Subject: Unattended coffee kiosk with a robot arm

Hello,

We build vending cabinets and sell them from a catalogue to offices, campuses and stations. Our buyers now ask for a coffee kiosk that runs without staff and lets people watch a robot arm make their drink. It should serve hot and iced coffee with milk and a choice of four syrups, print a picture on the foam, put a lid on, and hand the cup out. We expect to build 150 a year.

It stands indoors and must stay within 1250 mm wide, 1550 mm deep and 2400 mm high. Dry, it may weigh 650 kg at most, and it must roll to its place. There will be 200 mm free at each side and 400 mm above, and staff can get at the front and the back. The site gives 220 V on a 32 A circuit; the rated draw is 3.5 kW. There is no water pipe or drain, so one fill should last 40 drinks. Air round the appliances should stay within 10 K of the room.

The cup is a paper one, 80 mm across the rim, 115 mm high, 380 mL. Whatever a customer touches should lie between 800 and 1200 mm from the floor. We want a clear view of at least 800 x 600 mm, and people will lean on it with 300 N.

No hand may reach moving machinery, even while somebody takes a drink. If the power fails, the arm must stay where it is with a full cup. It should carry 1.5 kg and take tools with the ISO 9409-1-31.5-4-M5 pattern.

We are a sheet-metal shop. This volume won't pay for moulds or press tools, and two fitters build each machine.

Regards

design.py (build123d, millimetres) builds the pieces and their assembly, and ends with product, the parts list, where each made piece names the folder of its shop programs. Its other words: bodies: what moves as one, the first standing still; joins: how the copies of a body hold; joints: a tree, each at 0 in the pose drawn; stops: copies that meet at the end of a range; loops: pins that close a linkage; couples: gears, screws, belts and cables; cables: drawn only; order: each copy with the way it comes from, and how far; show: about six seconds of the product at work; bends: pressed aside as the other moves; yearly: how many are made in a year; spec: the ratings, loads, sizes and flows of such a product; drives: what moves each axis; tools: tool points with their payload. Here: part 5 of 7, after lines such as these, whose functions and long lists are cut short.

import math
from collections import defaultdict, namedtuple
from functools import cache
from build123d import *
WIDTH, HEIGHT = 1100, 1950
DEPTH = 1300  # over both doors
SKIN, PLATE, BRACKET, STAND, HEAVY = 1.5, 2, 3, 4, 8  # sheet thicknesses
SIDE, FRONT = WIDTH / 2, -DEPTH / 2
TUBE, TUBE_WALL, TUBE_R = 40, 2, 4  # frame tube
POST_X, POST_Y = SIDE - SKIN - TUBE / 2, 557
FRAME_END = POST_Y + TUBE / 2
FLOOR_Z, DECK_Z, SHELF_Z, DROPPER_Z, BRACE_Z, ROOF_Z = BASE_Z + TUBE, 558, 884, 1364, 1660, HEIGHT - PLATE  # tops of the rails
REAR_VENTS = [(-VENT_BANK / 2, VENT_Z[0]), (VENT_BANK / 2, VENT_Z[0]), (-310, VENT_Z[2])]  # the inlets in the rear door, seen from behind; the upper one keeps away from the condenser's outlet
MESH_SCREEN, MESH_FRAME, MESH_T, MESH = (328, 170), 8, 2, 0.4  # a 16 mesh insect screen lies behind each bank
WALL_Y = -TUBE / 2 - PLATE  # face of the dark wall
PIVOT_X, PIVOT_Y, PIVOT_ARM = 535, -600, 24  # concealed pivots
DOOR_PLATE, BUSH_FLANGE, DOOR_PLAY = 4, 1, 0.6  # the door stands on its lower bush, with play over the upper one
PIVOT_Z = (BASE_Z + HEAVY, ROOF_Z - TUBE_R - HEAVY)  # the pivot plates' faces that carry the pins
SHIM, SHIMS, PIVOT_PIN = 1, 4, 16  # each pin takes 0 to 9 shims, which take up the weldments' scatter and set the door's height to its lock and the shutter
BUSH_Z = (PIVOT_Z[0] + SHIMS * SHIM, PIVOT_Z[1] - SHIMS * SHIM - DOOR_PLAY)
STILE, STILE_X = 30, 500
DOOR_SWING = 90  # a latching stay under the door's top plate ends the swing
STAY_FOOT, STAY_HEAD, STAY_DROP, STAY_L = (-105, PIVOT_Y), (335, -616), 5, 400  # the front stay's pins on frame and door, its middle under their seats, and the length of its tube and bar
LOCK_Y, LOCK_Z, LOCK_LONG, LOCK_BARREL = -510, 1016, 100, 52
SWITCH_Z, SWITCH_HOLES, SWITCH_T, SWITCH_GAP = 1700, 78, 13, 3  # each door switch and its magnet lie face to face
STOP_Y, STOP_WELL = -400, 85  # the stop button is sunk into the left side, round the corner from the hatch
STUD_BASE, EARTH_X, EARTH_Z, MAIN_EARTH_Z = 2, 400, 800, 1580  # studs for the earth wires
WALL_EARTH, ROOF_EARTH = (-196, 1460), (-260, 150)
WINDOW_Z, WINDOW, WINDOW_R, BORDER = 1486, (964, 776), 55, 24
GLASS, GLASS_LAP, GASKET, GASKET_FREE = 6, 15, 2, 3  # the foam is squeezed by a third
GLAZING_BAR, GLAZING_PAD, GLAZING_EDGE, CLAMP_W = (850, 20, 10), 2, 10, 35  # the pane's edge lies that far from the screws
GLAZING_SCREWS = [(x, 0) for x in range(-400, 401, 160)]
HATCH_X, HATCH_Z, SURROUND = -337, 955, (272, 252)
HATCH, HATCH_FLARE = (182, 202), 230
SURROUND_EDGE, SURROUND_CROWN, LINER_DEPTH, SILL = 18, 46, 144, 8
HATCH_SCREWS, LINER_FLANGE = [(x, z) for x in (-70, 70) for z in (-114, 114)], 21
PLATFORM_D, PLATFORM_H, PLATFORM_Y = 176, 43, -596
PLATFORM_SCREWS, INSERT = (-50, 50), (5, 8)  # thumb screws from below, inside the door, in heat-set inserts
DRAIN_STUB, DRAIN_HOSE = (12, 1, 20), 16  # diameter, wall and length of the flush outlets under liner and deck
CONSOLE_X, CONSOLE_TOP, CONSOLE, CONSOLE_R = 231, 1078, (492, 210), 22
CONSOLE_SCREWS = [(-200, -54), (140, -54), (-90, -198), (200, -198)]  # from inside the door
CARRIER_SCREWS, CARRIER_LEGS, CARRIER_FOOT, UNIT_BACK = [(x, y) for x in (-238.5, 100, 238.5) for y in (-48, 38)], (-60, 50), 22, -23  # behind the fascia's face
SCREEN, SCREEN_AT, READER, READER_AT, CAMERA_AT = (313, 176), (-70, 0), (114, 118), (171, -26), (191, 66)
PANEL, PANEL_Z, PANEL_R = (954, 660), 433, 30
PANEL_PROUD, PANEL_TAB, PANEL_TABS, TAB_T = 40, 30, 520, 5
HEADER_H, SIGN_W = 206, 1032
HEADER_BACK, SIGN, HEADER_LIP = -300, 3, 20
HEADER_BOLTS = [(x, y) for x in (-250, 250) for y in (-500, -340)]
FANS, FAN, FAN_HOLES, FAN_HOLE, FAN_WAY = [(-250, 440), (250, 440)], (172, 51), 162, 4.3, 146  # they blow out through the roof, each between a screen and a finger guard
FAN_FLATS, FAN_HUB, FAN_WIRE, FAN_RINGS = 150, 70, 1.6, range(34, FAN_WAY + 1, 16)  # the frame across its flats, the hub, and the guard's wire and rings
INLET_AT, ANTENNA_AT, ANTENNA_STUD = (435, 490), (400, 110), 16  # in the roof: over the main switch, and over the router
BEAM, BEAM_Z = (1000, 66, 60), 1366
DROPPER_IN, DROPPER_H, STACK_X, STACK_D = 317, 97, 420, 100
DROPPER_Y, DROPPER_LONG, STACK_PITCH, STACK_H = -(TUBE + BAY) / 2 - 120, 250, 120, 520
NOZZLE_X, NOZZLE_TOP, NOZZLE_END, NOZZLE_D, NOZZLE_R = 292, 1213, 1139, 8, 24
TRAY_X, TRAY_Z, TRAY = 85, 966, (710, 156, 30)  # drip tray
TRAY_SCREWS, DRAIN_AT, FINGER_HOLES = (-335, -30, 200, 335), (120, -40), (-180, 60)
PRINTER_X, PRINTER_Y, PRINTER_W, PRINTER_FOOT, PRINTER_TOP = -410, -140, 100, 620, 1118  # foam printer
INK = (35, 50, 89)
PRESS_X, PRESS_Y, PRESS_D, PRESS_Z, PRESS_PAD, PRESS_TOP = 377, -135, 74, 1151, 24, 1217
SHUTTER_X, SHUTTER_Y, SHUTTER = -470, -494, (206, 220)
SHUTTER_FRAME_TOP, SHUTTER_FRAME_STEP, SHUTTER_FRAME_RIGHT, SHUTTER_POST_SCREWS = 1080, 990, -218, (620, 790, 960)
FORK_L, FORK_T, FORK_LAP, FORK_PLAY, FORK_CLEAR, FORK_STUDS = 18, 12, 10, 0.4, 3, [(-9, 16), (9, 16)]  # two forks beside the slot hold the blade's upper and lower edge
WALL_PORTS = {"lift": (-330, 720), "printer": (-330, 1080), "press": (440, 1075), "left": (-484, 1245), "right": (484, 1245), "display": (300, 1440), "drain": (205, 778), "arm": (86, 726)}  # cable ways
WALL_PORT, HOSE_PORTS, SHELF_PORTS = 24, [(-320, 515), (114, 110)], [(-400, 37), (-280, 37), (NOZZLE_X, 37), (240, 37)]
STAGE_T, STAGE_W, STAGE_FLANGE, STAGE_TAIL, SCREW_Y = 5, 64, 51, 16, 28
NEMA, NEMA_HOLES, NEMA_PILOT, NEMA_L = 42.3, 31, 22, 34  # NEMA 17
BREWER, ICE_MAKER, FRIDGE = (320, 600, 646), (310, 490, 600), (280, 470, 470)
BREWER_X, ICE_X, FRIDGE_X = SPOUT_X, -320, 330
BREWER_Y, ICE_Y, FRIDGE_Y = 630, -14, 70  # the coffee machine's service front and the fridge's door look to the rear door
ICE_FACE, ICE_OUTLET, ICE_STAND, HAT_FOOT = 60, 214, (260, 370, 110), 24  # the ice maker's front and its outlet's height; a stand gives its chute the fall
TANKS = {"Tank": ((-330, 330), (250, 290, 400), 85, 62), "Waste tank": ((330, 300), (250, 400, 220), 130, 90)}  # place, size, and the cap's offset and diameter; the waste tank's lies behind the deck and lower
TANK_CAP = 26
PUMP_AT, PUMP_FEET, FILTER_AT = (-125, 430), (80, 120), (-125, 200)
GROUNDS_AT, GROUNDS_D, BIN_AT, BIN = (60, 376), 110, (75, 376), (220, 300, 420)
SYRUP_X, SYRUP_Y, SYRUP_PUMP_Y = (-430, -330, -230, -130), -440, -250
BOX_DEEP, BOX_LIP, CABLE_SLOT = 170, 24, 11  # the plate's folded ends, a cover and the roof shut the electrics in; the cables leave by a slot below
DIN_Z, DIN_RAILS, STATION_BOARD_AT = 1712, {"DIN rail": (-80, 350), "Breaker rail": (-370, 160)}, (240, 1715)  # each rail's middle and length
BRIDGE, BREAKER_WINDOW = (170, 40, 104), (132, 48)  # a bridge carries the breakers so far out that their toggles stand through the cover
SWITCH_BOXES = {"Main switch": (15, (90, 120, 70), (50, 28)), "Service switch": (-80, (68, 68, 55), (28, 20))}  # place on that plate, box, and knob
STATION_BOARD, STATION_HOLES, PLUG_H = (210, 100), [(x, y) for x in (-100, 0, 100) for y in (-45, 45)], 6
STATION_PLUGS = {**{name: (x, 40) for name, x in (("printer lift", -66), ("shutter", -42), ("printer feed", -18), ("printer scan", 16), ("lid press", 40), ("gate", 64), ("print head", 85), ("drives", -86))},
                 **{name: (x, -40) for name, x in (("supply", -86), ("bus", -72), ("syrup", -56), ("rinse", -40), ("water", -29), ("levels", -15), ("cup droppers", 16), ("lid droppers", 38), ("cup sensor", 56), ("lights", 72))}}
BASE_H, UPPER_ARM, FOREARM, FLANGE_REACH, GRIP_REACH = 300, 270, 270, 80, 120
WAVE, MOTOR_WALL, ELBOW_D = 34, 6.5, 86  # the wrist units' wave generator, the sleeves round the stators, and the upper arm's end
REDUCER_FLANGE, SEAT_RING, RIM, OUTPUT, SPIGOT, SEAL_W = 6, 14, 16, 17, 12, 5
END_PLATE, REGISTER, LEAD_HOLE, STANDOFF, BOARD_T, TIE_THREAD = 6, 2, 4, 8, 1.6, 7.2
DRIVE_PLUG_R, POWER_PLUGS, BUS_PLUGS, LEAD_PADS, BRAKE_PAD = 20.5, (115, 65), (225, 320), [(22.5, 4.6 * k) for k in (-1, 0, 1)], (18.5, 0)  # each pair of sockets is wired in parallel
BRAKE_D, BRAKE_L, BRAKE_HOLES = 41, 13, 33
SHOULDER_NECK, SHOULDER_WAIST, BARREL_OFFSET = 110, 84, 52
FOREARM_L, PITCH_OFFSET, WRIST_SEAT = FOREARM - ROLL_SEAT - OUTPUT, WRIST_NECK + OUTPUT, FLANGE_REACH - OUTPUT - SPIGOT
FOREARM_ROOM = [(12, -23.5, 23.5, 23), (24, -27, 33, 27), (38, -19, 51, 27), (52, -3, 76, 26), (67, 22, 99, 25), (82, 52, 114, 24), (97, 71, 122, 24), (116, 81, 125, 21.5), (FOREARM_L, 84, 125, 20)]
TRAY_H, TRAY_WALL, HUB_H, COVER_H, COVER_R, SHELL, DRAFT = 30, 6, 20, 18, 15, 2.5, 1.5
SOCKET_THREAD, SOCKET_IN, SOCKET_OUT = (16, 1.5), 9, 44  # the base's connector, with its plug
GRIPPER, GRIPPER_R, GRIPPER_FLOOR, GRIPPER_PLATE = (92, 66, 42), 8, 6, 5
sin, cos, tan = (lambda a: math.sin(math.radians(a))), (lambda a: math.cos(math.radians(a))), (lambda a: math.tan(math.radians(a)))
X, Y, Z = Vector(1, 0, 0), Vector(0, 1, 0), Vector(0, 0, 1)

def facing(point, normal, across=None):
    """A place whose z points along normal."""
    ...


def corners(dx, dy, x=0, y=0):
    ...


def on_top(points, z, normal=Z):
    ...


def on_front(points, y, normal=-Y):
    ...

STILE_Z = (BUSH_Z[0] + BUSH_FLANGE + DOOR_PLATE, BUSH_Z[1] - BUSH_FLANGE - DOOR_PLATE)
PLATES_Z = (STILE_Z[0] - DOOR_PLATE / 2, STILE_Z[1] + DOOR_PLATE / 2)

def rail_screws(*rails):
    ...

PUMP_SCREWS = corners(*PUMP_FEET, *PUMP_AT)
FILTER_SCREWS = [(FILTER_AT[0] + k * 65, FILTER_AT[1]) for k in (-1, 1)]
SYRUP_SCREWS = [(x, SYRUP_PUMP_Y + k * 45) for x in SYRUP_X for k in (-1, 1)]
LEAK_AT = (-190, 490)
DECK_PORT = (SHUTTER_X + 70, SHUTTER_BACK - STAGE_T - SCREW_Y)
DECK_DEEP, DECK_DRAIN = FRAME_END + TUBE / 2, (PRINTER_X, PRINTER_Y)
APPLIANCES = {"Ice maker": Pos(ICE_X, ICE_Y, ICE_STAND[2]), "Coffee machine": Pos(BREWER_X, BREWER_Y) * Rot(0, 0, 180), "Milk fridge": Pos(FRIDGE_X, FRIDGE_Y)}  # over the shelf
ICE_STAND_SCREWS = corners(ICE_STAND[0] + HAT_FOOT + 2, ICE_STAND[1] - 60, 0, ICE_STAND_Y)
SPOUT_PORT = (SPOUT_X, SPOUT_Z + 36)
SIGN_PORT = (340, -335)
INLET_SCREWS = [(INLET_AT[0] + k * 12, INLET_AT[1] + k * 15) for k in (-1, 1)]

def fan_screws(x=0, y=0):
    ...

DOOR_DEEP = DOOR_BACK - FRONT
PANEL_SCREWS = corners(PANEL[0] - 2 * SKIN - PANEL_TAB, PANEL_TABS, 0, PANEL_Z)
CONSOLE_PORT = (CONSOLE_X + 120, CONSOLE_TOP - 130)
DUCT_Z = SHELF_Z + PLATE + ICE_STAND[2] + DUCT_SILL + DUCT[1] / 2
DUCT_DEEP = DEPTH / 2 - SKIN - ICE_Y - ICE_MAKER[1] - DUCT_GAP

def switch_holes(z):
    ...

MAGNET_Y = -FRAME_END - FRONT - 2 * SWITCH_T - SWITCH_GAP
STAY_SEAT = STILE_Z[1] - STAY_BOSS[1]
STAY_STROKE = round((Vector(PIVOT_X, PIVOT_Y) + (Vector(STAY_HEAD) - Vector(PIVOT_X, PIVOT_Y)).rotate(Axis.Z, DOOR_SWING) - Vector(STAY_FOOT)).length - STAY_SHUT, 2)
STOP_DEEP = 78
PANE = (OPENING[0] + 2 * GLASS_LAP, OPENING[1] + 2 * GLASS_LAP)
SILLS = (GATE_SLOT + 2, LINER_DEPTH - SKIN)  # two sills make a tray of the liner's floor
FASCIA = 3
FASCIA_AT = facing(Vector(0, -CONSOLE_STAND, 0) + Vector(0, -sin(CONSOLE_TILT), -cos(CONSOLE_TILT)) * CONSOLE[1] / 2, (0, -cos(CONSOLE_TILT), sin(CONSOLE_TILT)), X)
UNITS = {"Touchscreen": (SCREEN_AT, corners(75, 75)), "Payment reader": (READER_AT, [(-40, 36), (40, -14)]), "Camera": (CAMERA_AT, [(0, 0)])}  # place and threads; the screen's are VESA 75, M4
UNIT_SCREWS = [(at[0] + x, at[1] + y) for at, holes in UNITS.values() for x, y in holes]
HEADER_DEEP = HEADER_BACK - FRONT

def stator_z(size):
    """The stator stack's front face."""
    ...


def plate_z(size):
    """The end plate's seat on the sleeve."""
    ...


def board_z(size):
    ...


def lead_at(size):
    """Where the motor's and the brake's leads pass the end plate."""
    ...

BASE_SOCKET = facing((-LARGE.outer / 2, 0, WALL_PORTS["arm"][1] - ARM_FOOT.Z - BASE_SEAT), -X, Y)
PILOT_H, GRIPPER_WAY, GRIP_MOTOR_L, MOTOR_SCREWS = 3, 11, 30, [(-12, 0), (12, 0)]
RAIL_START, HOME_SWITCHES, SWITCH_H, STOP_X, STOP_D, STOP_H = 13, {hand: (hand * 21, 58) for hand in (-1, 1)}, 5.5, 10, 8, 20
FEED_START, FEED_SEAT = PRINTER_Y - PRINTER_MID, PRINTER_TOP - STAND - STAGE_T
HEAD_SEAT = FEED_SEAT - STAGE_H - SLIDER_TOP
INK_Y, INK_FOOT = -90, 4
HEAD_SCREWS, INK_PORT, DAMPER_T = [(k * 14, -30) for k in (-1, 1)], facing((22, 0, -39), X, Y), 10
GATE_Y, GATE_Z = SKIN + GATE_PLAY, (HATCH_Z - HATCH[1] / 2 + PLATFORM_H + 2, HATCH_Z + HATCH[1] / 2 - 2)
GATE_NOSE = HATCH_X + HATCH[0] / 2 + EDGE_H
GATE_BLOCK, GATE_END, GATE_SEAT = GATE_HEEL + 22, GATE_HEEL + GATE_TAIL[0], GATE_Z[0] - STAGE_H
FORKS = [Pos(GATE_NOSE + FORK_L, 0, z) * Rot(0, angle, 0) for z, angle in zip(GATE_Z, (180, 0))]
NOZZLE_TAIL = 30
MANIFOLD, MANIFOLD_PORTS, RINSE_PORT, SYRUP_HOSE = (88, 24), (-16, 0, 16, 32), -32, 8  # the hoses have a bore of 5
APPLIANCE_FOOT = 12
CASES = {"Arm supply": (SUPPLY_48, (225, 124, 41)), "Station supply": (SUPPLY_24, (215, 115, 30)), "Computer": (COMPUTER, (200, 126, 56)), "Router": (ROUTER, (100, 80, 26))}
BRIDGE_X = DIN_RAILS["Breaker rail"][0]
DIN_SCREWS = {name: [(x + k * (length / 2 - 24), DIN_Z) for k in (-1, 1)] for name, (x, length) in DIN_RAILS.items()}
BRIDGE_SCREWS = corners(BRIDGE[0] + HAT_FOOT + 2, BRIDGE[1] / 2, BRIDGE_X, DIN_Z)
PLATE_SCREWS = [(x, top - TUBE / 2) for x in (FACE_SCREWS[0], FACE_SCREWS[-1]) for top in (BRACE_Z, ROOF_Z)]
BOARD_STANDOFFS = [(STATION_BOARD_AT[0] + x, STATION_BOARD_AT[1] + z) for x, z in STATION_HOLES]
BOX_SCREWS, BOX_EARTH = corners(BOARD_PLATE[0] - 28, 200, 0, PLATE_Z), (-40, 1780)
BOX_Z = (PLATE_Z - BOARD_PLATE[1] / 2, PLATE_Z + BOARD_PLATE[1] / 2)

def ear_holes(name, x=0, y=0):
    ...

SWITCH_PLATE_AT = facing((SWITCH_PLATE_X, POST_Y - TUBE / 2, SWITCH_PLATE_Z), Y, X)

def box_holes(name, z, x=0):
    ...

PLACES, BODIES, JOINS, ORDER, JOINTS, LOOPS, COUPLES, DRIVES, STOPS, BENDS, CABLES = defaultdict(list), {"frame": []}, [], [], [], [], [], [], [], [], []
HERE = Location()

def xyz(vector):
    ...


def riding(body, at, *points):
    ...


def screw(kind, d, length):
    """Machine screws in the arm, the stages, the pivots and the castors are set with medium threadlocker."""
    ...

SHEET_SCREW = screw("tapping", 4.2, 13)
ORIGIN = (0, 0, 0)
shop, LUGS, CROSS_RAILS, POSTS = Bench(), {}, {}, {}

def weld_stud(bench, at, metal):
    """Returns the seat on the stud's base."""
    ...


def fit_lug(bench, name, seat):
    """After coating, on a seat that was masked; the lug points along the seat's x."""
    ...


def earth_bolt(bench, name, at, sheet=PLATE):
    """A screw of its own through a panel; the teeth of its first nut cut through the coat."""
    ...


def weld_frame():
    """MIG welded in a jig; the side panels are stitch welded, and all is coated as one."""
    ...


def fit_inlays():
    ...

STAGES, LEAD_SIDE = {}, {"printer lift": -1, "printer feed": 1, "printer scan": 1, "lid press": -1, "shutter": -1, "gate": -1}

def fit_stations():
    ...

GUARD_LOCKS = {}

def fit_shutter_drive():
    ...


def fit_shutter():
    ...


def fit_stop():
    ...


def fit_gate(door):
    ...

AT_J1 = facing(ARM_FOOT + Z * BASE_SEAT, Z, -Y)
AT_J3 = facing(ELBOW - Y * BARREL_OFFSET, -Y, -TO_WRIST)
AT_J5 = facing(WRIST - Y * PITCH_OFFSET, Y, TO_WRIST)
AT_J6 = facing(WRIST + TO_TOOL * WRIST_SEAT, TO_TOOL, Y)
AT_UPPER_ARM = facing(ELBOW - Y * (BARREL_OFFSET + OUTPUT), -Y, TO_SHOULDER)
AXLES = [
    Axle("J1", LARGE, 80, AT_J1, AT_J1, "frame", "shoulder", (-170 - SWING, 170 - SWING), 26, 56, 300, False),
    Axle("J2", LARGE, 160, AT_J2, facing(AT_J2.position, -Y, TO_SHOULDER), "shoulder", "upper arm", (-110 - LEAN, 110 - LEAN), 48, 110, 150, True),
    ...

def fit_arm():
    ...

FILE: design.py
def fit_service_bay():
    rear = shop.within(Pos(0, TUBE / 2, 0))
    on_plate = lambda x, z, out=0: facing((x, PLATE + out, z), Y, X)
    plate = rear.group("electrical plate")
    sheet = plate.put("Electrical plate")
    plate.each("Clinch standoff", on_front(BOARD_STANDOFFS, 0, Y), -20, "press", sheet)
    for name, (at, _) in CASES.items():
        plate.put(name, on_plate(*at), Y * 60)
        plate.each(screw("tapping", 4.2, 9.5), on_front(ear_holes(name, *at), 2 * PLATE, Y))
    for kind, out in (("DIN rail", 0), ("Breaker rail", BRIDGE[2] - PLATE)):
        middle, length = DIN_RAILS[kind]
        if out:
            plate.put("Breaker bridge", Pos(BRIDGE_X, 0, DIN_Z), Y * 200)
            plate.each(screw("tapping", 4.2, 9.5), on_front(BRIDGE_SCREWS, 2 * PLATE, Y), 200)
        rail = plate.put(kind, on_plate(middle, DIN_Z, out), Y * 30)
        plate.each(screw("tapping", 4.2, 9.5), on_front(DIN_SCREWS[kind], PLATE + out + 1, Y))
        side = 1 if out else -1
        for name, x in din_row(kind)[::side]:  # each one's sprung foot, by which it comes off singly to the rear, is left out
            plate.put(name, on_plate(x, DIN_Z, out), X * (middle + side * (length / 2 + 40) - x), Y * 200, join="snap", to=rail)
    plate.put("Station board", on_plate(*STATION_BOARD_AT, STANDOFF), Y * 30)
    plate.each(screw("button", 3, 6), on_front(BOARD_STANDOFFS, PLATE + STANDOFF + BOARD_T, Y))
    rear.fit(plate, Y * 10, Z * 400)
    rear.each(SHEET_SCREW, on_front(PLATE_SCREWS, PLATE, Y), 200, then=[Z * 400])
    cover = rear.group("electrical cover")
    cover.put("Electrical cover")
    earth_bolt(cover, "cover", facing((BOX_EARTH[0], BOX_DEEP, BOX_EARTH[1]), -Y, -X), SKIN)
    rear.fit(cover, Y * 20, -Z * 50, Y * 600)
    rear.each(screw("tapping", 4.2, 9.5), on_front(BOX_SCREWS, BOX_DEEP + SKIN, Y), 500)

    for name, (x, _, _) in SWITCH_BOXES.items():
        box = shop.within(SWITCH_PLATE_AT * Pos(x, 0))
        box.put(name, HERE, Z * 120)
        box.each(screw("button", 4, 8), box_holes(name, STAND), 120)
    floor = shop.within(Pos(0, 0, FLOOR_Z + PLATE))
    floor.put("Water filter", Pos(*FILTER_AT), Z * 10, Y * 600)
    floor.each(SHEET_SCREW, on_top(FILTER_SCREWS, 4), then=[Y * 500])
    floor.put("Water pump", Pos(*PUMP_AT), Z * 10, Y * 300)
    floor.put("Leak probe", Pos(*LEAK_AT), Z * 10, Y * 200)
    floor.each(SHEET_SCREW, on_top(PUMP_SCREWS + [LEAK_AT], 4), then=[Y * 300])
    for x in SYRUP_X:
        floor.put("Syrup pump", Pos(x, SYRUP_PUMP_Y), Z * 10, -Y * 450)
    floor.each(SHEET_SCREW, on_top(SYRUP_SCREWS, 4), 120, then=[-Y * 450])
    for x in SYRUP_X:
        floor.put("Syrup bottle", Pos(x, SYRUP_Y), Z * 10, -Y * 300, join="rests", to="Floor-1")
    for piece, at in (("Grounds bin", BIN_AT), *((name, tank[0]) for name, tank in TANKS.items())):
        floor.put(piece, Pos(*at), Z * 10, Y * 600, join="rests", to="Floor-1")
    shelf = shop.within(Pos(0, 0, SHELF_Z + PLATE))
    stand = shelf.put("Ice stand", Pos(ICE_X, ICE_Y), Z * 6, Y * 800)
    shelf.within(Pos(ICE_X, ICE_Y)).each(screw("tapping", 4.2, 9.5), on_top(ICE_STAND_SCREWS, PLATE), 140, then=[Y * 700])
    for name, at in APPLIANCES.items():  # their feet stand in sockets
        shelf.put(name, at, Z * 3, Y * 10, Z * 4, Y * 800, join="rests", to=stand if name == "Ice maker" else "Shelf-1")


DIN_WIDTHS = {"Isolator": 36, "Breaker C16": 18, "Breaker C6": 18, "Safety relay": 45, "Arm breaker": 18, "Contactor": 45, "Brake chopper": 45, "Terminal block": 60, "Mains contactor": 36, None: 28}
DIN_ROWS = {"DIN rail": ["Safety relay", *["Contactor"] * 2, None, "Brake chopper", "Terminal block", *["Mains contactor"] * 2],  # the gap is the way to a screw of the display
            "Breaker rail": ["Isolator", "Breaker C16", *["Breaker C6"] * 3, "Arm breaker"]}


def din_row(rail):
    """The devices in the middle of a rail, each with its x."""
    widths = [DIN_WIDTHS[name] + 0.2 for name in DIN_ROWS[rail]]
    return [(name, DIN_RAILS[rail][0] + sum(widths[:k]) + (widths[k] - sum(widths)) / 2) for k, name in enumerate(DIN_ROWS[rail]) if name]


def fit_top():
    roof = shop.within(Pos(0, 0, ROOF_Z))
    top = roof.group("roof")
    top.put("Roof")
    for side in (-1, 1):
        top.put("Stack stay", Pos(side * STACK_X, DROPPER_Y) * Rot(0, 0, 90 - 90 * side), -Z * 40, join="weld", to="Roof-1")
    for fan in FANS:
        top.put("Fan screen", Pos(*fan), -Z * 40)
        top.put("Fan", Pos(*fan, -MESH_T), -Z * 40)
        top.put("Fan guard", Pos(*fan, -MESH_T - FAN[1]), -Z * 40)
        top.each(screw("cap", 4, 65), on_top(fan_screws(*fan), PLATE), 80)
        top.each("Locking nut M4", on_top(fan_screws(*fan), -MESH_T - FAN[1] - FAN_WIRE, -Z))
    top.put("Mains inlet", Pos(*INLET_AT), -Z * 40)
    top.each(screw("button", 4, 10), on_top(INLET_SCREWS, PLATE))
    top.put("Antenna", Pos(*ANTENNA_AT, PLATE), Z * 40)
    top.each("Antenna nut", on_top([ANTENNA_AT], 0, -Z))
    earth_bolt(top, "roof", facing((*ROOF_EARTH, 0), -Z, X))
    top.each("Grommet", on_top([SIGN_PORT], PLATE), 30, "snap", "Roof-1")
    header = top.within(Pos(0, FRONT, PLATE)).group("header")
    tray = header.put("Header tray")
    header.each("Clinch nut M6", on_top([(x, y - FRONT) for x, y in HEADER_BOLTS], SKIN), 30, "press", tray)
    body = header.put("Header body", HERE, Z * 220, join="weld", to=tray)
    lid = header.put("Header lid", Pos(0, 0, HEADER_H) * Rot(0, 180, 0), Z * 40, join="weld", to=body)
    for z in (70, 136):
        header.put("Light strip", facing((0, HEADER_DEEP - SKIN, z), -Y, X), -Y * 400, join="glue", to=body)
    header.put("Sign", facing((0, SIGN, HEADER_H / 2), -Y, X), -Y * 30, join="glue", to=[tray, lid])  # acrylic foam tape
    top.fit(header, Z * 60)
    top.each(screw("button", 6, 10), on_top(HEADER_BOLTS, 0, -Z))
    roof.fit(top, Z * 80)
    roof.each(SHEET_SCREW, on_top(rail_screws(-POST_Y, 0, POST_Y), PLATE), 240)


def build_door(name, end, fittings=()):
    """A door's skin with its plates, stiles, keeper and other welded fittings; end is -1 at the front, 1 at the rear."""
    world = shop.on(name).group(name)
    door = world.within(Pos(0, end * DEPTH / 2, 0) * Rot(0, 0, 90 + 90 * end))
    skin = door.put("Front skin" if end < 0 else "Rear skin")
    earth = weld_stud(door, facing((-end * EARTH_X, SKIN, EARTH_Z), Y, -Z), skin)
    for piece, at in fittings:
        door.put(piece, at, Y * 40, join="weld", to=skin)
    flip = Rot(0, 0, 0) if end < 0 else Rot(0, 180, 0)
    plates = [door.put("Door plate", Pos(0, 0, z) * flip, Y * 100, join="weld", to=skin) for z in PLATES_Z]
    stiles = {side: door.put("Stile", facing((side * STILE_X, SKIN + STILE, sum(STILE_Z) / 2), Y, Z), Y * 100, join="weld", to=[skin, *plates]) for side in (-1, 1)}
    door.put("Keeper", Pos(0, 0, LOCK_Z) * flip, Y * 40, join="weld", to=stiles[end])
    door.put("Magnet bracket", Pos(0, 0, SWITCH_Z) * flip, Y * 80, join="weld", to=stiles[end])
    world.put("Stay boss", Pos(STAY_HEAD[0], -end * STAY_HEAD[1], STAY_SEAT), -Z * 40, join="weld", to=plates[1])
    fit_lug(world, name, earth)
    for plate, z, way in zip(plates, (STILE_Z[0] - DOOR_PLATE, STILE_Z[1] + DOOR_PLATE), (-Z, Z)):
        world.each("Pivot bush", [facing((PIVOT_X, -end * PIVOT_Y, z), way)], 20, "press", plate)
    magnet = door.within(Pos(0, 0, SWITCH_Z) * flip * facing((-POST_X, MAGNET_Y, 0), Y, Z))
    magnet.put("Door magnet", HERE, Z * 40)
    magnet.each(screw("tapping", 4.2, 13), switch_holes(6))
    for side in (-1, 1):
        seal = door.put("Side seal", Pos(side * (SIDE - SKIN), DOOR_DEEP, sum(STILE_Z) / 2) * Rot(0, 90 - 90 * side, 0), Y * 40, join="glue", to=skin)
        BENDS.append([seal, POSTS[-side * end, end]])
    for plate, z, rail in zip(plates, PLATES_Z, (FLOOR_Z, ROOF_Z)):
        seal = door.put("Door seal", Pos(0, DOOR_DEEP, z), Y * 40, join="glue", to=plate)
        BENDS.extend([seal, other] for other in (CROSS_RAILS[end, rail], POSTS[-1, end], POSTS[1, end]))
    return world, door, skin


def fit_stay(world, name, end):
    """Screws the stay to its door, and returns the seat of its screw on the frame."""
    foot, head = (Vector(x, -end * y, STAY_SEAT - STAY_DROP) for x, y in (STAY_FOOT, STAY_HEAD))
    label = name.replace("door", "stay")
    stay = world.on(label).within(facing(foot, -Z, head - foot))
    parts = [stay.on(label + " bar").copy("Stay bar"), stay.copy("Stay tube")]
    stay.step(parts, Z * 12, Y * end * 120)
    world.each("Shoulder screw", [facing(head + Z * STAY_DROP, -Z)])
    stay.on("frame").joint(label, "hinge", label, ORIGIN, Z)
    stay.joint(label + " bar", "slide", label + " bar", (STAY_L, 0, 0), X, (0, STAY_STROKE), holds_by=parts)
    LOOPS.append({"between": [label + " bar", name], "at": xyz(head), "axis": xyz(Z)})
    STOPS.append({"joint": name, "at": DOOR_SWING, "between": parts})
    STOPS.extend({"joint": label + " bar", "at": at, "between": parts} for at in (0, STAY_STROKE))
    return facing(foot + Z * STAY_DROP, -Z)


def hang_door(world, name, end):
    stay = fit_stay(world, name, end)
    switch = shop.within(facing((-POST_X, end * FRAME_END, SWITCH_Z), Y * end, Z))
    switch.put("Door switch", HERE, Z * 40)
    switch.each(screw("tapping", 4.2, 16), switch_holes(6))
    lock, label = shop.within(facing((-SIDE, -end * LOCK_Y, LOCK_Z), -X, Z * -end)), name.replace("door", "lock")
    plug = lock.on(label).copy("Lock plug")
    body = lock.copy("Lock body")
    lock.step([body, plug], Z * 70)
    across, rise = (1500, 600) if end < 0 else (1700, 700)
    inside = [X * 120, -Z * 260, X * rise] if end < 0 else [X * 20, -Z * 16, -X * rise, -Z * 244]  # at the rear it passes between keeper and duct
    over_the_top = [*inside, Y * 40, X * -end * 400]
    lock.each("Lock nut", [facing((0, 0, -SKIN - TUBE), -Z)], 16, then=over_the_top)
    shop.fit(world, Y * end * 300)
    for z, way, stack in ((PIVOT_Z[0], Z, PIVOT_Z[0]), (PIVOT_Z[1], -Z, BUSH_Z[1])):
        for k in range(SHIMS):
            shop.put("Pivot shim", Pos(PIVOT_X, -end * PIVOT_Y, stack + k * SHIM), X * 60)
        shop.put("Pivot screw", facing((PIVOT_X, -end * PIVOT_Y, z), way), way * 30, Z * (across - z), -X * 300, Y * -end * 80, Z * 600)
    shop.put("Shoulder screw", stay, -Z * 40, Y * -end * 80, Z * 300)
    lock.on(label).put("Lock cam", HERE, -Z * 3.5, *over_the_top)
    lock.on(label).each(screw("button", 4, 8), [facing((0, 0, -LOCK_BARREL - 3.1), -Z)], 10, then=over_the_top)
    lock.joint(label, "hinge", label, ORIGIN, Z, (0, 90), holds_by=[plug, body])
    shop.joint(name, "hinge", name, (PIVOT_X, -end * PIVOT_Y, HEIGHT / 2), Z * -end, (0, DOOR_SWING), after={label: 90})


def fit_doors():
    outlet, halves = facing((-ICE_X, SKIN, DUCT_Z), Y, X), ["Condenser duct-1", "Condenser duct-2"]
    world, door, skin = build_door("rear door", 1, [("Condenser duct", outlet * Rot(0, 0, angle)) for angle in (0, 180)])
    JOINS.append([*halves, "weld"])  # TIG stitch welded to each other and to the skin; the seams are shut with sealant after coating
    door.each("Vent screen", [facing((x, SKIN, z), Y, X) for x, z in REAR_VENTS], 60, "magnet", skin)
    door.put("Duct screen", outlet, Y * 200, join="magnet", to=skin)
    seal = door.put("Duct seal", outlet * Pos(0, 0, DUCT_DEEP), Y * 40, join="glue", to=halves)
    BENDS.append([seal, "Ice maker-1"])
    hang_door(world, "rear door", 1)
    glazing = [facing((0, SKIN, WINDOW_Z + k * (PANE[1] / 2 + GLAZING_EDGE)), Y, X * k) for k in (-1, 1)]
    world, door, skin = build_door("front door", -1, [("Gate bracket", HERE), *(("Weld stud", fork * at) for fork in FORKS for at in on_front(FORK_STUDS, SKIN, Y)), *(("Glazing bar", at) for at in glazing)])
    fit_gate(door)
    window = lambda y, way: facing((0, y, WINDOW_Z), way, X)
    door.put("Window bezel", window(0, -Y), -Y * 30, join="glue", to=skin)  # acrylic foam tape
    gasket = door.put("Window gasket", window(SKIN, Y), Y * 100, join="glue", to=skin)
    pane = door.put("Window glass", window(SKIN + GASKET, Y), Y * 100, join="glue", to=gasket)
    door.each("Glazing strip", glazing, 40, "glue", pane)
    door.each("Glass clamp", glazing)
    door.each(screw("button", 4, 12), [at * hole for at in glazing for hole in on_top(GLAZING_SCREWS, GLAZING_BAR[2] + BRACKET)])
    hatch = door.within(Pos(HATCH_X, 0, HATCH_Z))
    surround = hatch.put("Hatch surround", HERE, -Y * 60)
    tunnel = hatch.within(Pos(0, SKIN, 0)).group("hatch tunnel")
    lower = tunnel.put("Hatch liner")
    for y in SILLS:  # TIG welded watertight
        tunnel.put("Liner sill", Pos(0, y, -HATCH[1] / 2) * Rot(0, 0, 90), Z * 120, join="weld", to=lower)
    tunnel.each("Drain stub", on_top([(0, PLATFORM_Y - FRONT - SKIN)], -HATCH[1] / 2 - SKIN, -Z), 30, "weld", lower)
    upper = tunnel.put("Hatch liner", Rot(0, 180, 0), Z * 40, join="weld", to=lower)
    hatch.fit(tunnel, Y * 200)
    hatch.each(SHEET_SCREW, on_front(HATCH_SCREWS, 2 * SKIN, Y), 170)
    hatch.put("Cup sensor", facing((0, PLATFORM_Y - FRONT, HATCH[1] / 2), -Z, X), -Z * 10, Y * 100, join="glue", to=upper)
    served = world.within(Pos(HATCH_X, PLATFORM_Y, HATCH_Z - HATCH[1] / 2))
    funnel = served.group("platform")
    dish = funnel.put("Platform")
    funnel.each("Insert M4", on_top([(x, 0) for x in PLATFORM_SCREWS], 0, -Z), 20, "press", dish)
    served.fit(funnel, Z * (SILL + 2), -Y * 220)
    served.each("Thumb screw M4x8", on_top([(x, 0) for x in PLATFORM_SCREWS], -SKIN, -Z))
    door.each("Thin grommet", on_front([CONSOLE_PORT], 0), 40, "snap", skin)
    top = door.within(Pos(CONSOLE_X, 0, CONSOLE_TOP))
    console = top.group("console")
    fascia = console.within(FASCIA_AT)
    housing = fascia.put("Console")
    ledge = fascia.put("Console face", HERE, Z * 40, join="weld", to=housing)
    fascia.each("Console standoff", on_top(CARRIER_SCREWS, -FASCIA, -Z), -30, "press", ledge)
    fascia.put("Fascia", HERE, Z * 40, join="glue", to=ledge)
    units = fascia.group("console units")
    units.put("Unit carrier")
    for piece, (at, _) in UNITS.items():
        units.put(piece, Pos(*at), Z * 30)
    units.each(screw("button", 4, 8), on_top(UNIT_SCREWS, UNIT_BACK - PLATE, -Z))
    fascia.fit(units, -Z * 120)
    fascia.each(screw("button", 3, 8), on_top(CARRIER_SCREWS, UNIT_BACK - PLATE, -Z), 120)
    top.fit(console, -Y * 100)
    top.each(SHEET_SCREW, on_front(CONSOLE_SCREWS, SKIN, Y))
    raised = door.within(facing((0, 0, PANEL_Z), -Y, X))
    panel = raised.group("raised panel")
    face = panel.put("Panel face", Pos(0, 0, PANEL_PROUD - SKIN))
    for angle in (0, 180):
        half = panel.within(Rot(0, 0, angle))
        rim = half.put("Panel rim", HERE, -Z * 50, join="weld", to=face)
        half.each("Panel tab", [facing((x, z - PANEL_Z, TAB_T), -Z, Y) for x, z in PANEL_SCREWS if z < PANEL_Z], 30, "weld", rim)
    panel.each("Vent plug", [facing((0, -PANEL[1] / 2, PANEL_PROUD / 2), -Y)], 20, "press", "Panel rim-1")
    raised.fit(panel, Z * 60)
    door.each(screw("button", 5, 8), on_front(PANEL_SCREWS, SKIN, Y))
    hang_door(world, "front door", -1)
    served = shop.on("front door").within(served.at)
    served.put("Platform grid", Pos(0, 0, PLATFORM_H), Z * 5, -Y * 220, join="rests", to=dish)
    served.on("served cup").put("Cup", Pos(0, 0, PLATFORM_H), -Y * 200)
    served.joint("served cup", "slide", "served cup", (0, 0, PLATFORM_H), -Y, (0, 250), loose=True)


weld_frame()
fit_inlays()
fit_stations()
fit_arm()
fit_shutter_drive()
fit_stop()
fit_shutter()
fit_service_bay()
fit_doors()
fit_top()


# ---------------------------------------------------------------- cables and hoses
# Their plugs, their hose clips and the ties that hold them to the frame on both sides of each grommet are left out
BLACK, RED, BLUE, SIGNAL, NEUTRAL, EARTH, HOSE = "black rubber", "red plastic", "#5b3fa0 plastic", "grey plastic", "#4a9be0 plastic", "#7fae2b plastic", "#e4e9ec plastic"
LANES = [Vector(a, -a - b, b) * 5.5 for a, b in ((0, 0), (1, 0), (-1, 0), (0, 1), (0, -1), (1, -1), (-1, 1))]  # cables side by side in one run
RUN_Y, RUN_Z, UNDER_Z = 8, 1585, 700  # behind the wall, under the electrical plate, and under the shelf
SLOT_Y, SLOT_Z = TUBE / 2 + PLATE + CABLE_SLOT / 2, BOX_Z[0] + 24  # where the cables turn down into the slot of the electrical cover
lanes_taken = defaultdict(int)


def lay(d, finish, *points):
    """A cable through corner points, each (x, y, z) on the frame or (body, point); its bends have a radius of four diameters where there is room."""
    bodies, points = zip(*[(p[0], Vector(p[1])) if isinstance(p, tuple) and len(p) == 2 else ("frame", Vector(p)) for p in points])
    ways = [(b - a).normalized() for a, b in zip(points, points[1:])]
    wanted = [0] + [4 * d * tan(a.get_angle(b) / 2) for a, b in zip(ways, ways[1:])] + [0]
    share = [min(1, (b - a).length / max(u + v, 1e-6)) for a, b, u, v in zip(points, points[1:], wanted, wanted[1:])]
    through = [(bodies[0], points[0], ways[0])]
    for k in range(1, len(points) - 1):
        reach = wanted[k] * min(share[k - 1], share[k])
        through += [(bodies[k], points[k] - ways[k - 1] * reach, ways[k - 1]), (bodies[k], points[k] + ways[k] * reach, ways[k])]
    through.append((bodies[-1], points[-1], ways[-1]))
    kept = [stop for stop, after in zip(through, through[1:]) if (after[1] - stop[1]).length > 0.2] + through[-1:]
    CABLES.append({"d": d, "finish": finish, "through": [[body, xyz(point), xyz(way)] for body, point, way in kept]})


def run(name, *points):
    """The points of a shared run, moved into its next free lane."""
    lanes_taken[name] += 1
    return [Vector(point) + LANES[lanes_taken[name] - 1] for point in points]


def through_wall(port, x, front=-60):
    """From under the electrical plate at x, behind the wall and out of a port."""
    at, z = WALL_PORTS[port]
    return run(port, (x, RUN_Y, RUN_Z - 14 * list(WALL_PORTS).index(port)), (at, RUN_Y, RUN_Z - 14 * list(WALL_PORTS).index(port)), (at, RUN_Y, z), (at, front, z))


def through_shelf(port, x):
    at, y = SHELF_PORTS[port]
    return run(port, (x, y, RUN_Z + 14 * port), (at, y, RUN_Z + 14 * port), (at, y, UNDER_Z))


def leaving(start, z):
    """From a terminal on the electrical plate, out through the cover's slot and down to z."""
    x, y, _ = start[-1]
    return [*start, (x, y, SLOT_Z), (x, SLOT_Y, SLOT_Z), Vector(x, SLOT_Y, z)]


def dropped(start, way):
    return [*leaving(start, way[0].Z), *way[1:]]


def from_board(plug, way=None, *where):
    x, y = STATION_PLUGS[plug]
    seat = Vector(STATION_BOARD_AT[0] + x, TUBE / 2 + PLATE + STANDOFF + BOARD_T + PLUG_H, STATION_BOARD_AT[1] - y)
    start = [seat, seat + Y * (36 if y > 0 else 48)]
    return dropped(start, way(where[0], seat.X, *where[1:])) if way else start


def din_x(rail, name, k):
    return [x for kind, x in din_row(rail) if kind.startswith(name)][k]


def device(name, k=0, x=0, lower=False):
    """A terminal of the k-th device of that name on the plate's rail: its upper ones look to the rear, its lower ones down."""
    at = din_x("DIN rail", name, k) + x
    return [Vector(at, 72, DIN_Z - 42)] if lower else [Vector(at, 72, DIN_Z + 32), Vector(at, 125, DIN_Z + 32)]


def breaker(name, k=0, x=0, lower=False, out=24):
    """A terminal on top of a breaker or under it, behind the cover."""
    at, way = Vector(din_x("Breaker rail", name, k) + x, TUBE / 2 + BRIDGE[2] + 26, DIN_Z), -Z if lower else Z
    return [at + way * 42, at + way * (42 + out)]


def socket(name, x, z=0):
    (at_x, at_z), (length, _, high) = CASES[name]
    x, high = (length / 2 - 8, high / 2) if "supply" in name else (x, high)
    return [Vector(at_x + x, TUBE / 2 + PLATE + high, at_z + z), Vector(at_x + x, 125, at_z + z)]


def link(d, finish, start, end):
    lay(d, finish, *start, *end[::-1])

def wire_arm():
    """Supply and bus run from the base's connector from board to board; the motors' and brakes' leads end on their own board.

    In the hollow shafts they are loose, finely stranded PTFE cores, which wind round each other as the joint turns.
    Their crimped contacts pass the liner singly, and are then clicked into the plugs' housings."""
    def plug(axle, angle, *beyond):
        z = board_z(axle.size) - BOARD_T - (10.5 if angle in POWER_PLUGS else PLUG_H)
        seat = Vector(cos(angle), sin(angle)) * DRIVE_PLUG_R
        return riding(axle.stator, axle.at, seat + Z * z, seat + Z * (z - 10), *[Vector(x, y, z - 10) for x, y in beyond])

    def shaft(axle, angle, lane, reach):
        """From a socket, through the cable tube and out at the front."""
        side = (lane * 2.2 * cos(POWER_PLUGS[1]), lane * 2.2 * sin(POWER_PLUGS[1]))
        return plug(axle, angle, side) + riding(axle.output, axle.at, (*side, reach))

    def beside(axle, angle, lane, z):
        """From a socket, round the board's edge and forward beside the motor."""
        gap = (-axle.size.motor / 2 - MOTOR_WALL - 2.5, lane * 2.2)
        return plug(axle, angle, gap) + riding(axle.stator, axle.at, (*gap, z))

    j1, j2, j3, j4, j5, j6 = AXLES
    for finish, lane, (outer, inner), source in ((RED, 1, POWER_PLUGS, device("Contactor", 1, -8)), (BLUE, -1, BUS_PLUGS, socket("Computer", 80, -45))):
        way, foot = through_shelf(1, source[-1].X), plug(j1, outer)[0][1]
        (_, inside), (_, outside) = riding("frame", AT_J1 * BASE_SOCKET, (3 * lane, 0, -SOCKET_IN), (3 * lane, 0, SOCKET_OUT))
        lay(4, finish, *dropped(source, way)[:-1], (way[-1].X, way[-1].Y, outside.Z), (outside.X, way[-1].Y + 40, outside.Z), outside)
        lay(3, finish, inside, (foot.X, foot.Y, inside.Z), foot)
        lay(3, finish, *shaft(j1, inner, lane, 70), *beside(j2, outer, lane, -BARREL_OFFSET)[::-1])
        over = OUTPUT + HUB_H + 14
        lay(3, finish, *shaft(j2, inner, lane, over), *riding("upper arm", AT_UPPER_ARM, (UPPER_ARM / 2, 3 * lane, HUB_H + 8)), *shaft(j3, inner, lane, over)[::-1])
        behind = plug(j4, outer)
        lay(3, finish, *beside(j3, outer, lane, (AT_J3.inverse() * Pos(behind[0][1])).position.Z), behind[0])
        room = [(s - FOREARM_L, 2.2 * lane, PITCH_OFFSET - (near + far) / 2) for s, near, far, _ in FOREARM_ROOM[3:6:2]]
        lay(3, finish, *shaft(j4, inner, lane, 40), *riding("forearm", AT_J5, *room), *beside(j5, outer, lane, -36)[::-1])
        lay(3, finish, *shaft(j5, inner, lane, 30), *riding("wrist", AT_J6, (-32, 2.2 * lane, -WRIST_SEAT - 6)), *plug(j6, outer, (-29, 2.2 * lane))[::-1])
        lay(3, finish, *shaft(j6, inner, lane, OUTPUT + SPIGOT + GRIPPER[2] - GRIP_MOTOR_L))
    for axle in AXLES:
        size, hole = axle.size, lead_at(axle.size)
        plate, board = plate_z(size) - END_PLATE, board_z(size)
        leads = [([hole + Vector(x, y, stator_z(size) - size.stack - 4)], pad) for (x, y), pad in zip(((0, -1), (1, 0), (0, 1)), LEAD_PADS)]
        if axle.brake:
            z = plate_z(size) + REGISTER + 6
            leads.append(([Vector(BRAKE_D / 2 - 0.5, -7, z), hole + Vector(-0.8, 0, z)], BRAKE_PAD))
        for start, pad in leads:
            lay(1.1, BLACK, *riding(axle.stator, axle.at, *start, (start[-1].X, start[-1].Y, plate - 1.2), (*pad, board + 2.2), (*pad, board)))


def motor_plug(name, reach=40):
    """The way into a stage's plug, which also takes the lead of its home switch."""
    stage, hand, z = STAGES[name], LEAD_SIDE[name], 5.5 - NEMA_L
    x, at = HOME_SWITCHES[hand]
    lay(3, SIGNAL, *riding(stage.body, stage.at, (x + 4 * hand, SWITCH_H / 2, at - 14), (38 * hand, SWITCH_H / 2, at - 14), (38 * hand, SCREW_Y - 5, z), ((NEMA / 2 - 6) * hand, SCREW_Y - 5, z)))
    return riding(stage.body, stage.at, ((NEMA / 2 + reach) * hand, SCREW_Y, z), ((NEMA / 2 - 6) * hand, SCREW_Y, z))


def wire_stations():
    way = from_board("printer lift", through_shelf, 0)
    x, z = WALL_PORTS["lift"]
    end = motor_plug("printer lift", x - PRINTER_X - NEMA / 2)
    lay(4, BLACK, *way[:-1], (way[-1].X, way[-1].Y, z), (x, way[-1].Y, z), (x, end[0][1].Y, z), *end)
    way, end = from_board("shutter", through_shelf, 0), motor_plug("shutter", DECK_PORT[0] - SHUTTER_X - NEMA / 2)
    lay(4, BLACK, *way[:-1], (way[-1].X, way[-1].Y, DECK_Z - 84), (*DECK_PORT, DECK_Z - 84), *end)
    way = from_board("printer feed", through_wall, "printer")
    end = motor_plug("printer feed", way[-1].X - PRINTER_X - NEMA / 2)
    lay(4, BLACK, *way, *end)
    way, end = from_board("printer scan", through_wall, "printer", FEED_START - 60), motor_plug("printer scan", 60)
    lay(4, BLACK, *way, (end[0][1].X, way[-1].Y, way[-1].Z - 20), *end)
    head = Vector(PRINTER_X + 22, PRINTER_Y, HEAD_SEAT - 24)
    way = from_board("print head", through_wall, "printer", -70)
    lay(4, BLACK, *way, way[-1] + X * 58, ("printer feed", head + X * 110), ("printer scan", head))
    ink = Vector(PRINTER_X + INK[0] / 2, WALL_Y + INK_Y - 18, PRINTER_TOP + 2)
    damper = (Pos(PRINTER_X, PRINTER_Y, HEAD_SEAT) * INK_PORT * Pos(-8, 0, DAMPER_T)).position
    lay(3, HOSE, ink, ink + X * 108, ("printer feed", damper + X * 94), ("printer scan", damper))
    end = motor_plug("lid press", WALL_PORTS["press"][0] - PRESS_X - NEMA / 2)
    lay(4, BLACK, *from_board("lid press", through_wall, "press", end[0][1].Y), *end)

    for side, port, plug in ((-1, "left", "cup droppers"), (1, "right", "lid droppers")):
        unit = lambda y, down=0: (side * (STACK_X + 50), DROPPER_Y + y, DROPPER_Z - 64 - down)
        lay(4.5, BLACK, *from_board(plug, through_wall, port, DROPPER_Y + 106), unit(106))
        lay(3, BLACK, unit(14), unit(14, 16), unit(-14, 16), unit(-14))
    strip, sign = Vector(450, WALL_Y - 30, BEAM_Z - 5), Vector(450, HEADER_BACK - 5, HEIGHT + 70)
    way = from_board("lights", through_wall, "right", strip.Y)
    lay(3, RED, *way, (way[-1].X, strip.Y, strip.Z), strip)
    lay(3, RED, strip + Y * -5, strip + Vector(44, -5, 0), strip + Vector(44, -5, -40), strip + Vector(44, 12, -90), strip + Vector(44, -60, -90), (494, strip.Y - 60, ROOF_Z - 24), (*SIGN_PORT, ROOF_Z - 24), (*SIGN_PORT, sign.Z), (sign.X + 24, SIGN_PORT[1], sign.Z), sign + X * 24, sign)
    lay(3, RED, *[sign + Vector(-900 - out, 0, up) for out, up in ((0, 0), (20, 0), (20, 66), (0, 66))])
    fans = [Vector(x, y - FAN_FLATS / 2, ROOF_Z - 14) for x, y in FANS]
    start = device("Terminal block", x=6)
    lay(3, BLACK, *leaving(start, RUN_Z), (start[1].X, 240, RUN_Z), (start[1].X, 240, fans[1].Z), fans[0] - Y * 40, fans[0])
    lay(3, BLACK, fans[0] + X * 20, fans[0] + Vector(20, -20), fans[1] - Y * 20, fans[1])

    floor = FLOOR_Z + PLATE
    pumps = [Vector(x, SYRUP_PUMP_Y + 21, floor + 30) for x in SYRUP_X]
    way = from_board("syrup", through_shelf, 0)
    lay(4, BLACK, *way[:-1], (way[-1].X, way[-1].Y, floor + 80), pumps[0] + Y * 60, pumps[0])
    for a, b in zip(pumps, pumps[1:]):
        lay(3, BLACK, a + Z * 8, a + Vector(0, 24, 8), b + Vector(0, 24, 0), b)
    motor = Vector(PUMP_AT[0], PUMP_AT[1] - 90, floor + 56)
    lay(4, BLACK, *from_board("water", through_shelf, 1), (-190, 120, 600), (-190, 275, motor.Z + 60), motor - Y * 60, motor)
    caps = [Vector(x, y + cap_y, floor + size[2] + TANK_CAP) for (x, y), size, cap_y, _ in TANKS.values()]
    lay(3, SIGNAL, *from_board("levels", through_shelf, 1), caps[0] + Vector(0, -16, 90), caps[0] - Y * 16)
    lay(3, SIGNAL, caps[0] + X * 16, caps[0] + Vector(16, 0, 30), (caps[0].X + 16, 140, 606), (230, 140, 606), caps[1] + Vector(-32, 0, 40), caps[1] - X * 32)
    lay(3, SIGNAL, caps[0] + Y * 16, caps[0] + Vector(0, 16, 20), (LEAK_AT[0], LEAK_AT[1] + 28, caps[0].Z + 20), (LEAK_AT[0], LEAK_AT[1] + 28, floor + 12))

    # water, milk, syrup and waste
    head, cartridge, (left, right) = Vector(PUMP_AT[0], PUMP_AT[1] + 50, floor + 96), Vector(*FILTER_AT, floor + 350), [Vector(*port, SHELF_Z + 56) for port in HOSE_PORTS]
    level = lambda point, z: Vector(point.X, point.Y, z)
    brewer, maker = level(right, SHELF_Z + PLATE + APPLIANCE_FOOT), Vector(left.X, ICE_Y + ICE_MAKER[1], left.Z + ICE_STAND[2])
    left = level(left, maker.Z)
    lay(6, HOSE, caps[0], level(caps[0], 650), level(head - X * 12, 650), head - X * 12)
    lay(6, HOSE, head + X * 12, level(head + X * 12, 570), level(cartridge + Y * 14, 570), cartridge + Y * 14)
    lay(6, HOSE, cartridge - X * 14, level(cartridge - X * 14, 760), level(left - X * 7, 760), left - X * 7, maker - X * 7)
    lay(6, HOSE, cartridge + X * 14, level(cartridge + X * 14, 760), (cartridge.X + 14, right.Y - 7, 760), level(right - Y * 7, 760), brewer - Y * 7)
    lay(12, HOSE, brewer + Y * 4, level(right + Y * 4, 740), level(caps[1] - X * 14, 620), caps[1] - X * 14)
    lay(12, HOSE, maker + X * 4, left + X * 4, level(left + X * 4, 815), level(caps[1] + Y * 28, 700), caps[1] + Y * 28)
    drain, (x, z) = Vector(TRAY_X + DRAIN_AT[0], WALL_Y + DRAIN_AT[1], TRAY_Z - TRAY[2] + SKIN - 24), WALL_PORTS["drain"]
    lay(12, HOSE, drain, level(drain, z), (x, 100, z), level(caps[1], 680), caps[1])
    drain, low = Vector(*DECK_DRAIN, DECK_Z - DRAIN_STUB[2]), caps[1].Z + 52
    lay(DRAIN_HOSE, HOSE, drain, level(drain, 486), (caps[1].X, drain.Y, 464), level(caps[1] - Y * 28, low), caps[1] - Y * 28)
    drain = Vector(HATCH_X, PLATFORM_Y, HATCH_Z - HATCH[1] / 2 - SKIN - DRAIN_STUB[2])  # this hose falls along the door, and twists beside its pivot
    lay(DRAIN_HOSE, HOSE, *[("front door", point) for point in (drain, level(drain, 776), (PIVOT_X - 20, PIVOT_Y, 725))], (497, -604, 476), (480, 300, 453), level(caps[1] + X * 28, low), caps[1] + X * 28)
    milk = Vector(FRIDGE_X - 70, 250, SHELF_Z + PLATE + FRIDGE[2])
    lay(6, HOSE, milk, milk + Z * 30, (BREWER_X + BREWER[0] / 2, milk.Y, milk.Z + 30))
    for side in (-1, 1):  # from the machine's outlet along its sides; they are rinsed after each drink, and have slack for the service panel to come forward
        lay(6, HOSE, *[(SPOUT_PORT[0] + x * side, y, SPOUT_PORT[1]) for x, y in ((55, BREWER_Y - 80), (BREWER[0] / 2 + 8, BREWER_Y - 80), (BREWER[0] / 2 + 8, 6), (5, 6), (5, WALL_Y - PLATE))])
    inlet = lambda dx: [(NOZZLE_X + dx, WALL_Y + NOZZLE_TAIL + 4, NOZZLE_TOP - down) for down in (60, MANIFOLD[1] / 2)]
    for k, (x, dx, lane) in enumerate(zip(SYRUP_X, MANIFOLD_PORTS, corners(SYRUP_HOSE + 0.4, SYRUP_HOSE + 0.4, *SHELF_PORTS[2]))):
        lay(SYRUP_HOSE, HOSE, (x, SYRUP_Y, floor + 285), (x, SYRUP_Y, floor + 320), (x, SYRUP_PUMP_Y - 15, floor + 320), (x, SYRUP_PUMP_Y - 15, floor + 96))
        z = floor + 310 - 10 * k
        lay(SYRUP_HOSE, HOSE, (x, SYRUP_PUMP_Y + 15, floor + 96), (x, SYRUP_PUMP_Y + 15, z), (x, lane[1], z), (*lane, z), (*lane, NOZZLE_TOP - 180), *inlet(dx))
    lay(6, HOSE, cartridge - Y * 14, level(cartridge - Y * 14, 640), (*SHELF_PORTS[3], 640), (*SHELF_PORTS[3], NOZZLE_TOP - 180), *inlet(RINSE_PORT))  # water chases each dose out of the nozzle
    valve = Vector(NOZZLE_X + RINSE_PORT, RUN_Y, NOZZLE_TOP + MANIFOLD[1] / 2)
    lay(3, BLACK, *leaving(from_board("rinse"), 1470), level(valve, 1400), valve)


def over_hinge(way, z):
    """Onto the front door, with a loop for its swing."""
    return [*way, (490, way[-1].Y - 40, z), (490, -500, z - 60), ("front door", (455, -612, z - 60))]


def further(terminal, out):
    return [terminal[0], terminal[1] + Y * out]


def wire_cabinet():
    inlet, shelf = Vector(*INLET_AT, ROOF_Z - 34), SHELF_Z + PLATE
    top = lambda name, x: (SWITCH_PLATE_AT * Pos(SWITCH_BOXES[name][0] + x, -SWITCH_BOXES[name][1][1] / 2, 36)).position
    live, dead, feed = top("Main switch", 22), top("Main switch", -22), breaker("Isolator", x=-9, lower=True, out=30)
    lay(9, BLACK, inlet, inlet - Z * 80, live + Z * 120, live)
    lay(9, BLACK, *leaving(feed[:1], RUN_Z - 20), (dead.X, SLOT_Y, RUN_Z - 20), (dead.X, dead.Y, RUN_Z - 20), dead)
    for k in range(4):
        link(4 if k else 3, BLACK, breaker("Isolator", x=9, out=38 - 6 * k), breaker("Breaker", 3 - k, out=38 - 6 * k))
    link(4, NEUTRAL, further(device("Terminal block", x=-28), 39), breaker("Isolator", x=-9, out=56))
    back, face = BREWER_Y - BREWER[1] + 40, ICE_Y + ICE_FACE
    for k, d, x, end in ((0, 8, 8, Vector(BREWER_X - 60, back, shelf + 485)), (1, 7, -8, Vector(ICE_X + 90, face, RUN_Z - 60))):  # through both mains contactors
        start, first, second = breaker("Breaker", k, lower=True, out=20 + 8 * k), *(device("Mains contactor", n, x) for n in (0, 1))
        lay(4, BLACK, *start, (first[1].X, start[1].Y, start[1].Z), (first[1].X, start[1].Y, first[1].Z), first[0])
        between = device("Mains contactor", 0, x, lower=True)[0]
        lay(4, BLACK, between + Z * 10, between + Vector(0, 53, 10), *second[::-1])
        z = RUN_Z - 14 - 46 * k
        lay(d, BLACK, *leaving(device("Mains contactor", 1, x, lower=True), z), (end.X, RUN_Y if k else end.Y, z), end)
    end = Vector(FRIDGE_X + 40, 200, shelf + FRIDGE[2])
    lay(6, BLACK, *leaving(breaker("Breaker", 2, lower=True)[:1], RUN_Z - 38), (end.X, SLOT_Y, RUN_Z - 38), (end.X, end.Y, RUN_Z - 38), end)
    for finish, start in ((BLACK, breaker("Breaker", 3, lower=True)[:1]), (SIGNAL, socket("Computer", 60, -45))):
        *way, end = dropped(start, through_wall("display", start[0].X))
        lay(5, finish, *way, (end.X, WALL_Y - 8, end.Z))
    start, end = breaker("Breaker", 3, 4, lower=True, out=16), socket("Arm supply", 0, 40)
    lay(5, BLACK, *start, (end[1].X, start[1].Y, start[1].Z), (end[1].X, start[1].Y, end[1].Z), end[0])
    link(5, BLACK, socket("Arm supply", 0, 25), socket("Station supply", 0, 40))
    link(4, RED, socket("Arm supply", 0, -30), breaker("Arm breaker"))
    link(3, BLACK, socket("Arm supply", 0, -45), device("Terminal block", x=-6))  # both supplies share their 0 V
    link(4, RED, socket("Station supply", 0, -30), device("Terminal block", x=24))
    start, end = breaker("Arm breaker", lower=True, out=14), device("Contactor", x=-8)
    lay(4, RED, *start, (end[1].X, end[1].Y, start[1].Z), *end[::-1])
    link(4, RED, further(device("Terminal block", x=12), 8), further(from_board("supply"), 48))
    link(4, RED, further(from_board("drives"), 50), device("Contactor", x=2))
    for x, down in ((-8, 18), (2, 24)):  # the two contactors in series
        first, second = (device("Contactor", k, x, lower=True)[0] for k in (0, 1))
        lay(4, RED, first, first - Z * down, second - Z * down, second)
    link(4, RED, device("Contactor", 1, -16), device("Brake chopper"))
    link(4, RED, further(device("Contactor", 1, 2), 16), further([point + X * 4 for point in from_board("drives")], 68))
    link(3, RED, device("Terminal block"), socket("Computer", -80, 45))
    link(3, RED, further(device("Terminal block", x=-12), 24), further(device("Safety relay", x=6), 24))
    link(3, BLUE, socket("Computer", -80, -45), from_board("bus"))
    link(5, SIGNAL, socket("Computer", 80, 45), socket("Router", -30))
    for k in (-1, 1):  # the antenna's two coaxial leads
        stud, port = Vector(ANTENNA_AT[0] + 3 * k, ANTENNA_AT[1], HEIGHT - ANTENNA_STUD), socket("Router", 30 + 10 * k, 25)[0]
        lay(3, BLACK, stud, stud - Z * 20, (port.X, stud.Y, port.Z), port)
    key = top("Service switch", 20)
    lay(4, SIGNAL, *leaving(device("Safety relay", x=4, lower=True), RUN_Z - 6), (key.X, SLOT_Y, RUN_Z - 6), (key.X, key.Y, RUN_Z - 6), key)
    for x, y, z, end in ((20, back, RUN_Z - 14, Vector(BREWER_X + 60, back, shelf + 485)), (0, RUN_Y, RUN_Z - 74, Vector(ICE_X + 120, face, RUN_Z - 74))):
        lay(4, SIGNAL, *leaving(socket("Computer", x, -45), z), (end.X, y, z), end)

    # earth
    lay(4, EARTH, *leaving(device("Terminal block", x=-20, lower=True), RUN_Z - 8), (60 - POST_X, SLOT_Y, RUN_Z - 8), LUGS["frame"][0])
    link(4, EARTH, further(device("Terminal block", x=-24), 44), breaker("Isolator", out=46))
    lug = LUGS["wall"][0][1]
    lay(4, EARTH, *leaving(device("Terminal block", x=-26, lower=True), RUN_Z), (lug.X, lug.Y, lug.Z + 40), lug)
    link(4, EARTH, device("Terminal block", x=-18), LUGS["roof"])
    link(4, EARTH, further(device("Terminal block", x=18), 20), LUGS["cover"])
    for end, door in ((-1, "front door"), (1, "rear door")):
        lay(4, EARTH, *LUGS[end], (470, end * 500, EARTH_Z - 110), (door, (450, end * 605, EARTH_Z - 110)), *LUGS[door][::-1])

    # console, cup sensor and the gate's motor
    fascia = Pos(CONSOLE_X, FRONT, CONSOLE_TOP) * FASCIA_AT
    port, start = Vector(CONSOLE_PORT[0], -612, CONSOLE_PORT[1]), socket("Computer", 40, -45)
    lay(5, SIGNAL, *over_hinge(dropped(start, through_wall("right", start[0].X, -200)), port.Z), ("front door", port), ("front door", port - Y * 83))
    lay(3, SIGNAL, *riding("front door", fascia, (150, -30, UNIT_BACK), (150, -30, UNIT_BACK - 14), (40, -30, UNIT_BACK - 14), (40, -30, -12)))
    lay(2, SIGNAL, *riding("front door", fascia, (CAMERA_AT[0], READER_AT[1] + READER[1] / 2 + 4, -14), (CAMERA_AT[0], CAMERA_AT[1] - 15, -14)))
    sensor = Vector(HATCH_X, PLATFORM_Y, HATCH_Z + HATCH[1] / 2)
    lay(3, SIGNAL, *over_hinge(from_board("cup sensor", through_wall, "right", -220), sensor.Z + 16), *[("front door", point) for point in ((400, -625, sensor.Z + 16), (sensor.X, -625, sensor.Z + 16), sensor + Z * 16, sensor)])
    end = motor_plug("gate", 24)
    lay(4, BLACK, *over_hinge(from_board("gate", through_wall, "right", -180), end[0][1].Z + 60), *end)


def wire_safety():
    """Each device has a two-channel input of its own on the safety relay."""
    def from_relay(x, way, port, *front):
        start = device("Safety relay", x=x, lower=True)
        return dropped(start, way(port, start[0].X, *front))

    for k in (0, 1):  # coil and mirror contact
        link(3, SIGNAL, further(device("Safety relay", x=-6 - 8 * k), 30 + 6 * k), further(device("Contactor", k, 12), 30 + 6 * k))
        link(3, SIGNAL, further(device("Safety relay", x=2 - 4 * k), 50 + 6 * k), further(device("Mains contactor", k), 50 + 6 * k))
    link(3, SIGNAL, socket("Computer", -60, -45), further(device("Safety relay", x=14), 16))
    way, button = from_relay(-18, through_wall, "left", -300), Vector(STOP_DEEP - 14 - SIDE, STOP_Y + 22, LOCK_Z)
    lay(4, SIGNAL, *way[:-1], (way[-1].X, -240, way[-1].Z), (button.X, -300, 1150), (button.X, -300, button.Z), button)
    switches = {end: Vector(-POST_X, end * (FRAME_END + 7), SWITCH_Z + 44) for end in (-1, 1)}
    inward = lambda end: [switches[end], switches[end] + Z * 40, (-494, switches[end].Y, switches[end].Z + 40)]
    way = from_relay(-9, through_wall, "left", -110)
    lay(4, SIGNAL, *inward(-1), (-494, way[-1].Y, switches[-1].Z + 40), *way[::-1])
    lay(4, SIGNAL, *inward(1), (-494, 260, RUN_Z), (-494, SLOT_Y, RUN_Z), *leaving(device("Safety relay", lower=True), RUN_Z)[::-1])

    # each guard lock's cable also takes the lead of its sensing edge, which hangs in a loop
    (_, lock), (_, tap_in) = riding("frame", GUARD_LOCKS["shutter bolt"].at, (10, -10, 36), (-10, -10, 36))
    way, low, past = from_relay(9, through_shelf, 0), DECK_Z + 40, SHUTTER_FRAME_RIGHT + 20
    port = Vector(DECK_PORT[0] + 6, DECK_PORT[1])
    lay(4, SIGNAL, *way[:-1], (way[-1].X, way[-1].Y, DECK_Z - 89), port + Z * (DECK_Z - 89), port + Z * low, (past, port.Y, low), (past, lock.Y, low), (lock.X, lock.Y, low + 60), lock)
    edge = Vector(HATCH_X + 76, SHUTTER_Y + 2.2, HATCH_Z + SHUTTER[1] / 2 - 3)
    lay(3, SIGNAL, ("shutter", edge), ("shutter", edge - Z * 200), (edge.X, edge.Y + 16, low + 12), (past, edge.Y + 16, low + 12), (past, lock.Y, low + 12), (tap_in.X, lock.Y, low + 100), tap_in)
    lock = GUARD_LOCKS["gate bolt"]
    end = riding(lock.body, lock.at, (200, 0, 20), (20, 0, 20))
    lay(4, SIGNAL, *over_hinge(from_relay(18, through_wall, "right", -160), end[0][1].Z + 60), *end)
    edge = Vector(GATE_NOSE + 3, FRONT + GATE_Y + BRACKET + 0.7, GATE_Z[0] + 30)
    root = Vector(GATE_BLOCK, edge.Y, edge.Z)
    lay(0.6, SIGNAL, ("gate", edge), ("gate", root))  # flat, and taped to the gate's back
    lay(3, SIGNAL, ("gate", root), ("gate", root + Vector(150, 20)), *riding(lock.body, lock.at, (160, -28, 20), (0, -28, 20), (0, -10, 20)))


wire_arm()
wire_stations()
wire_cabinet()
wire_safety()
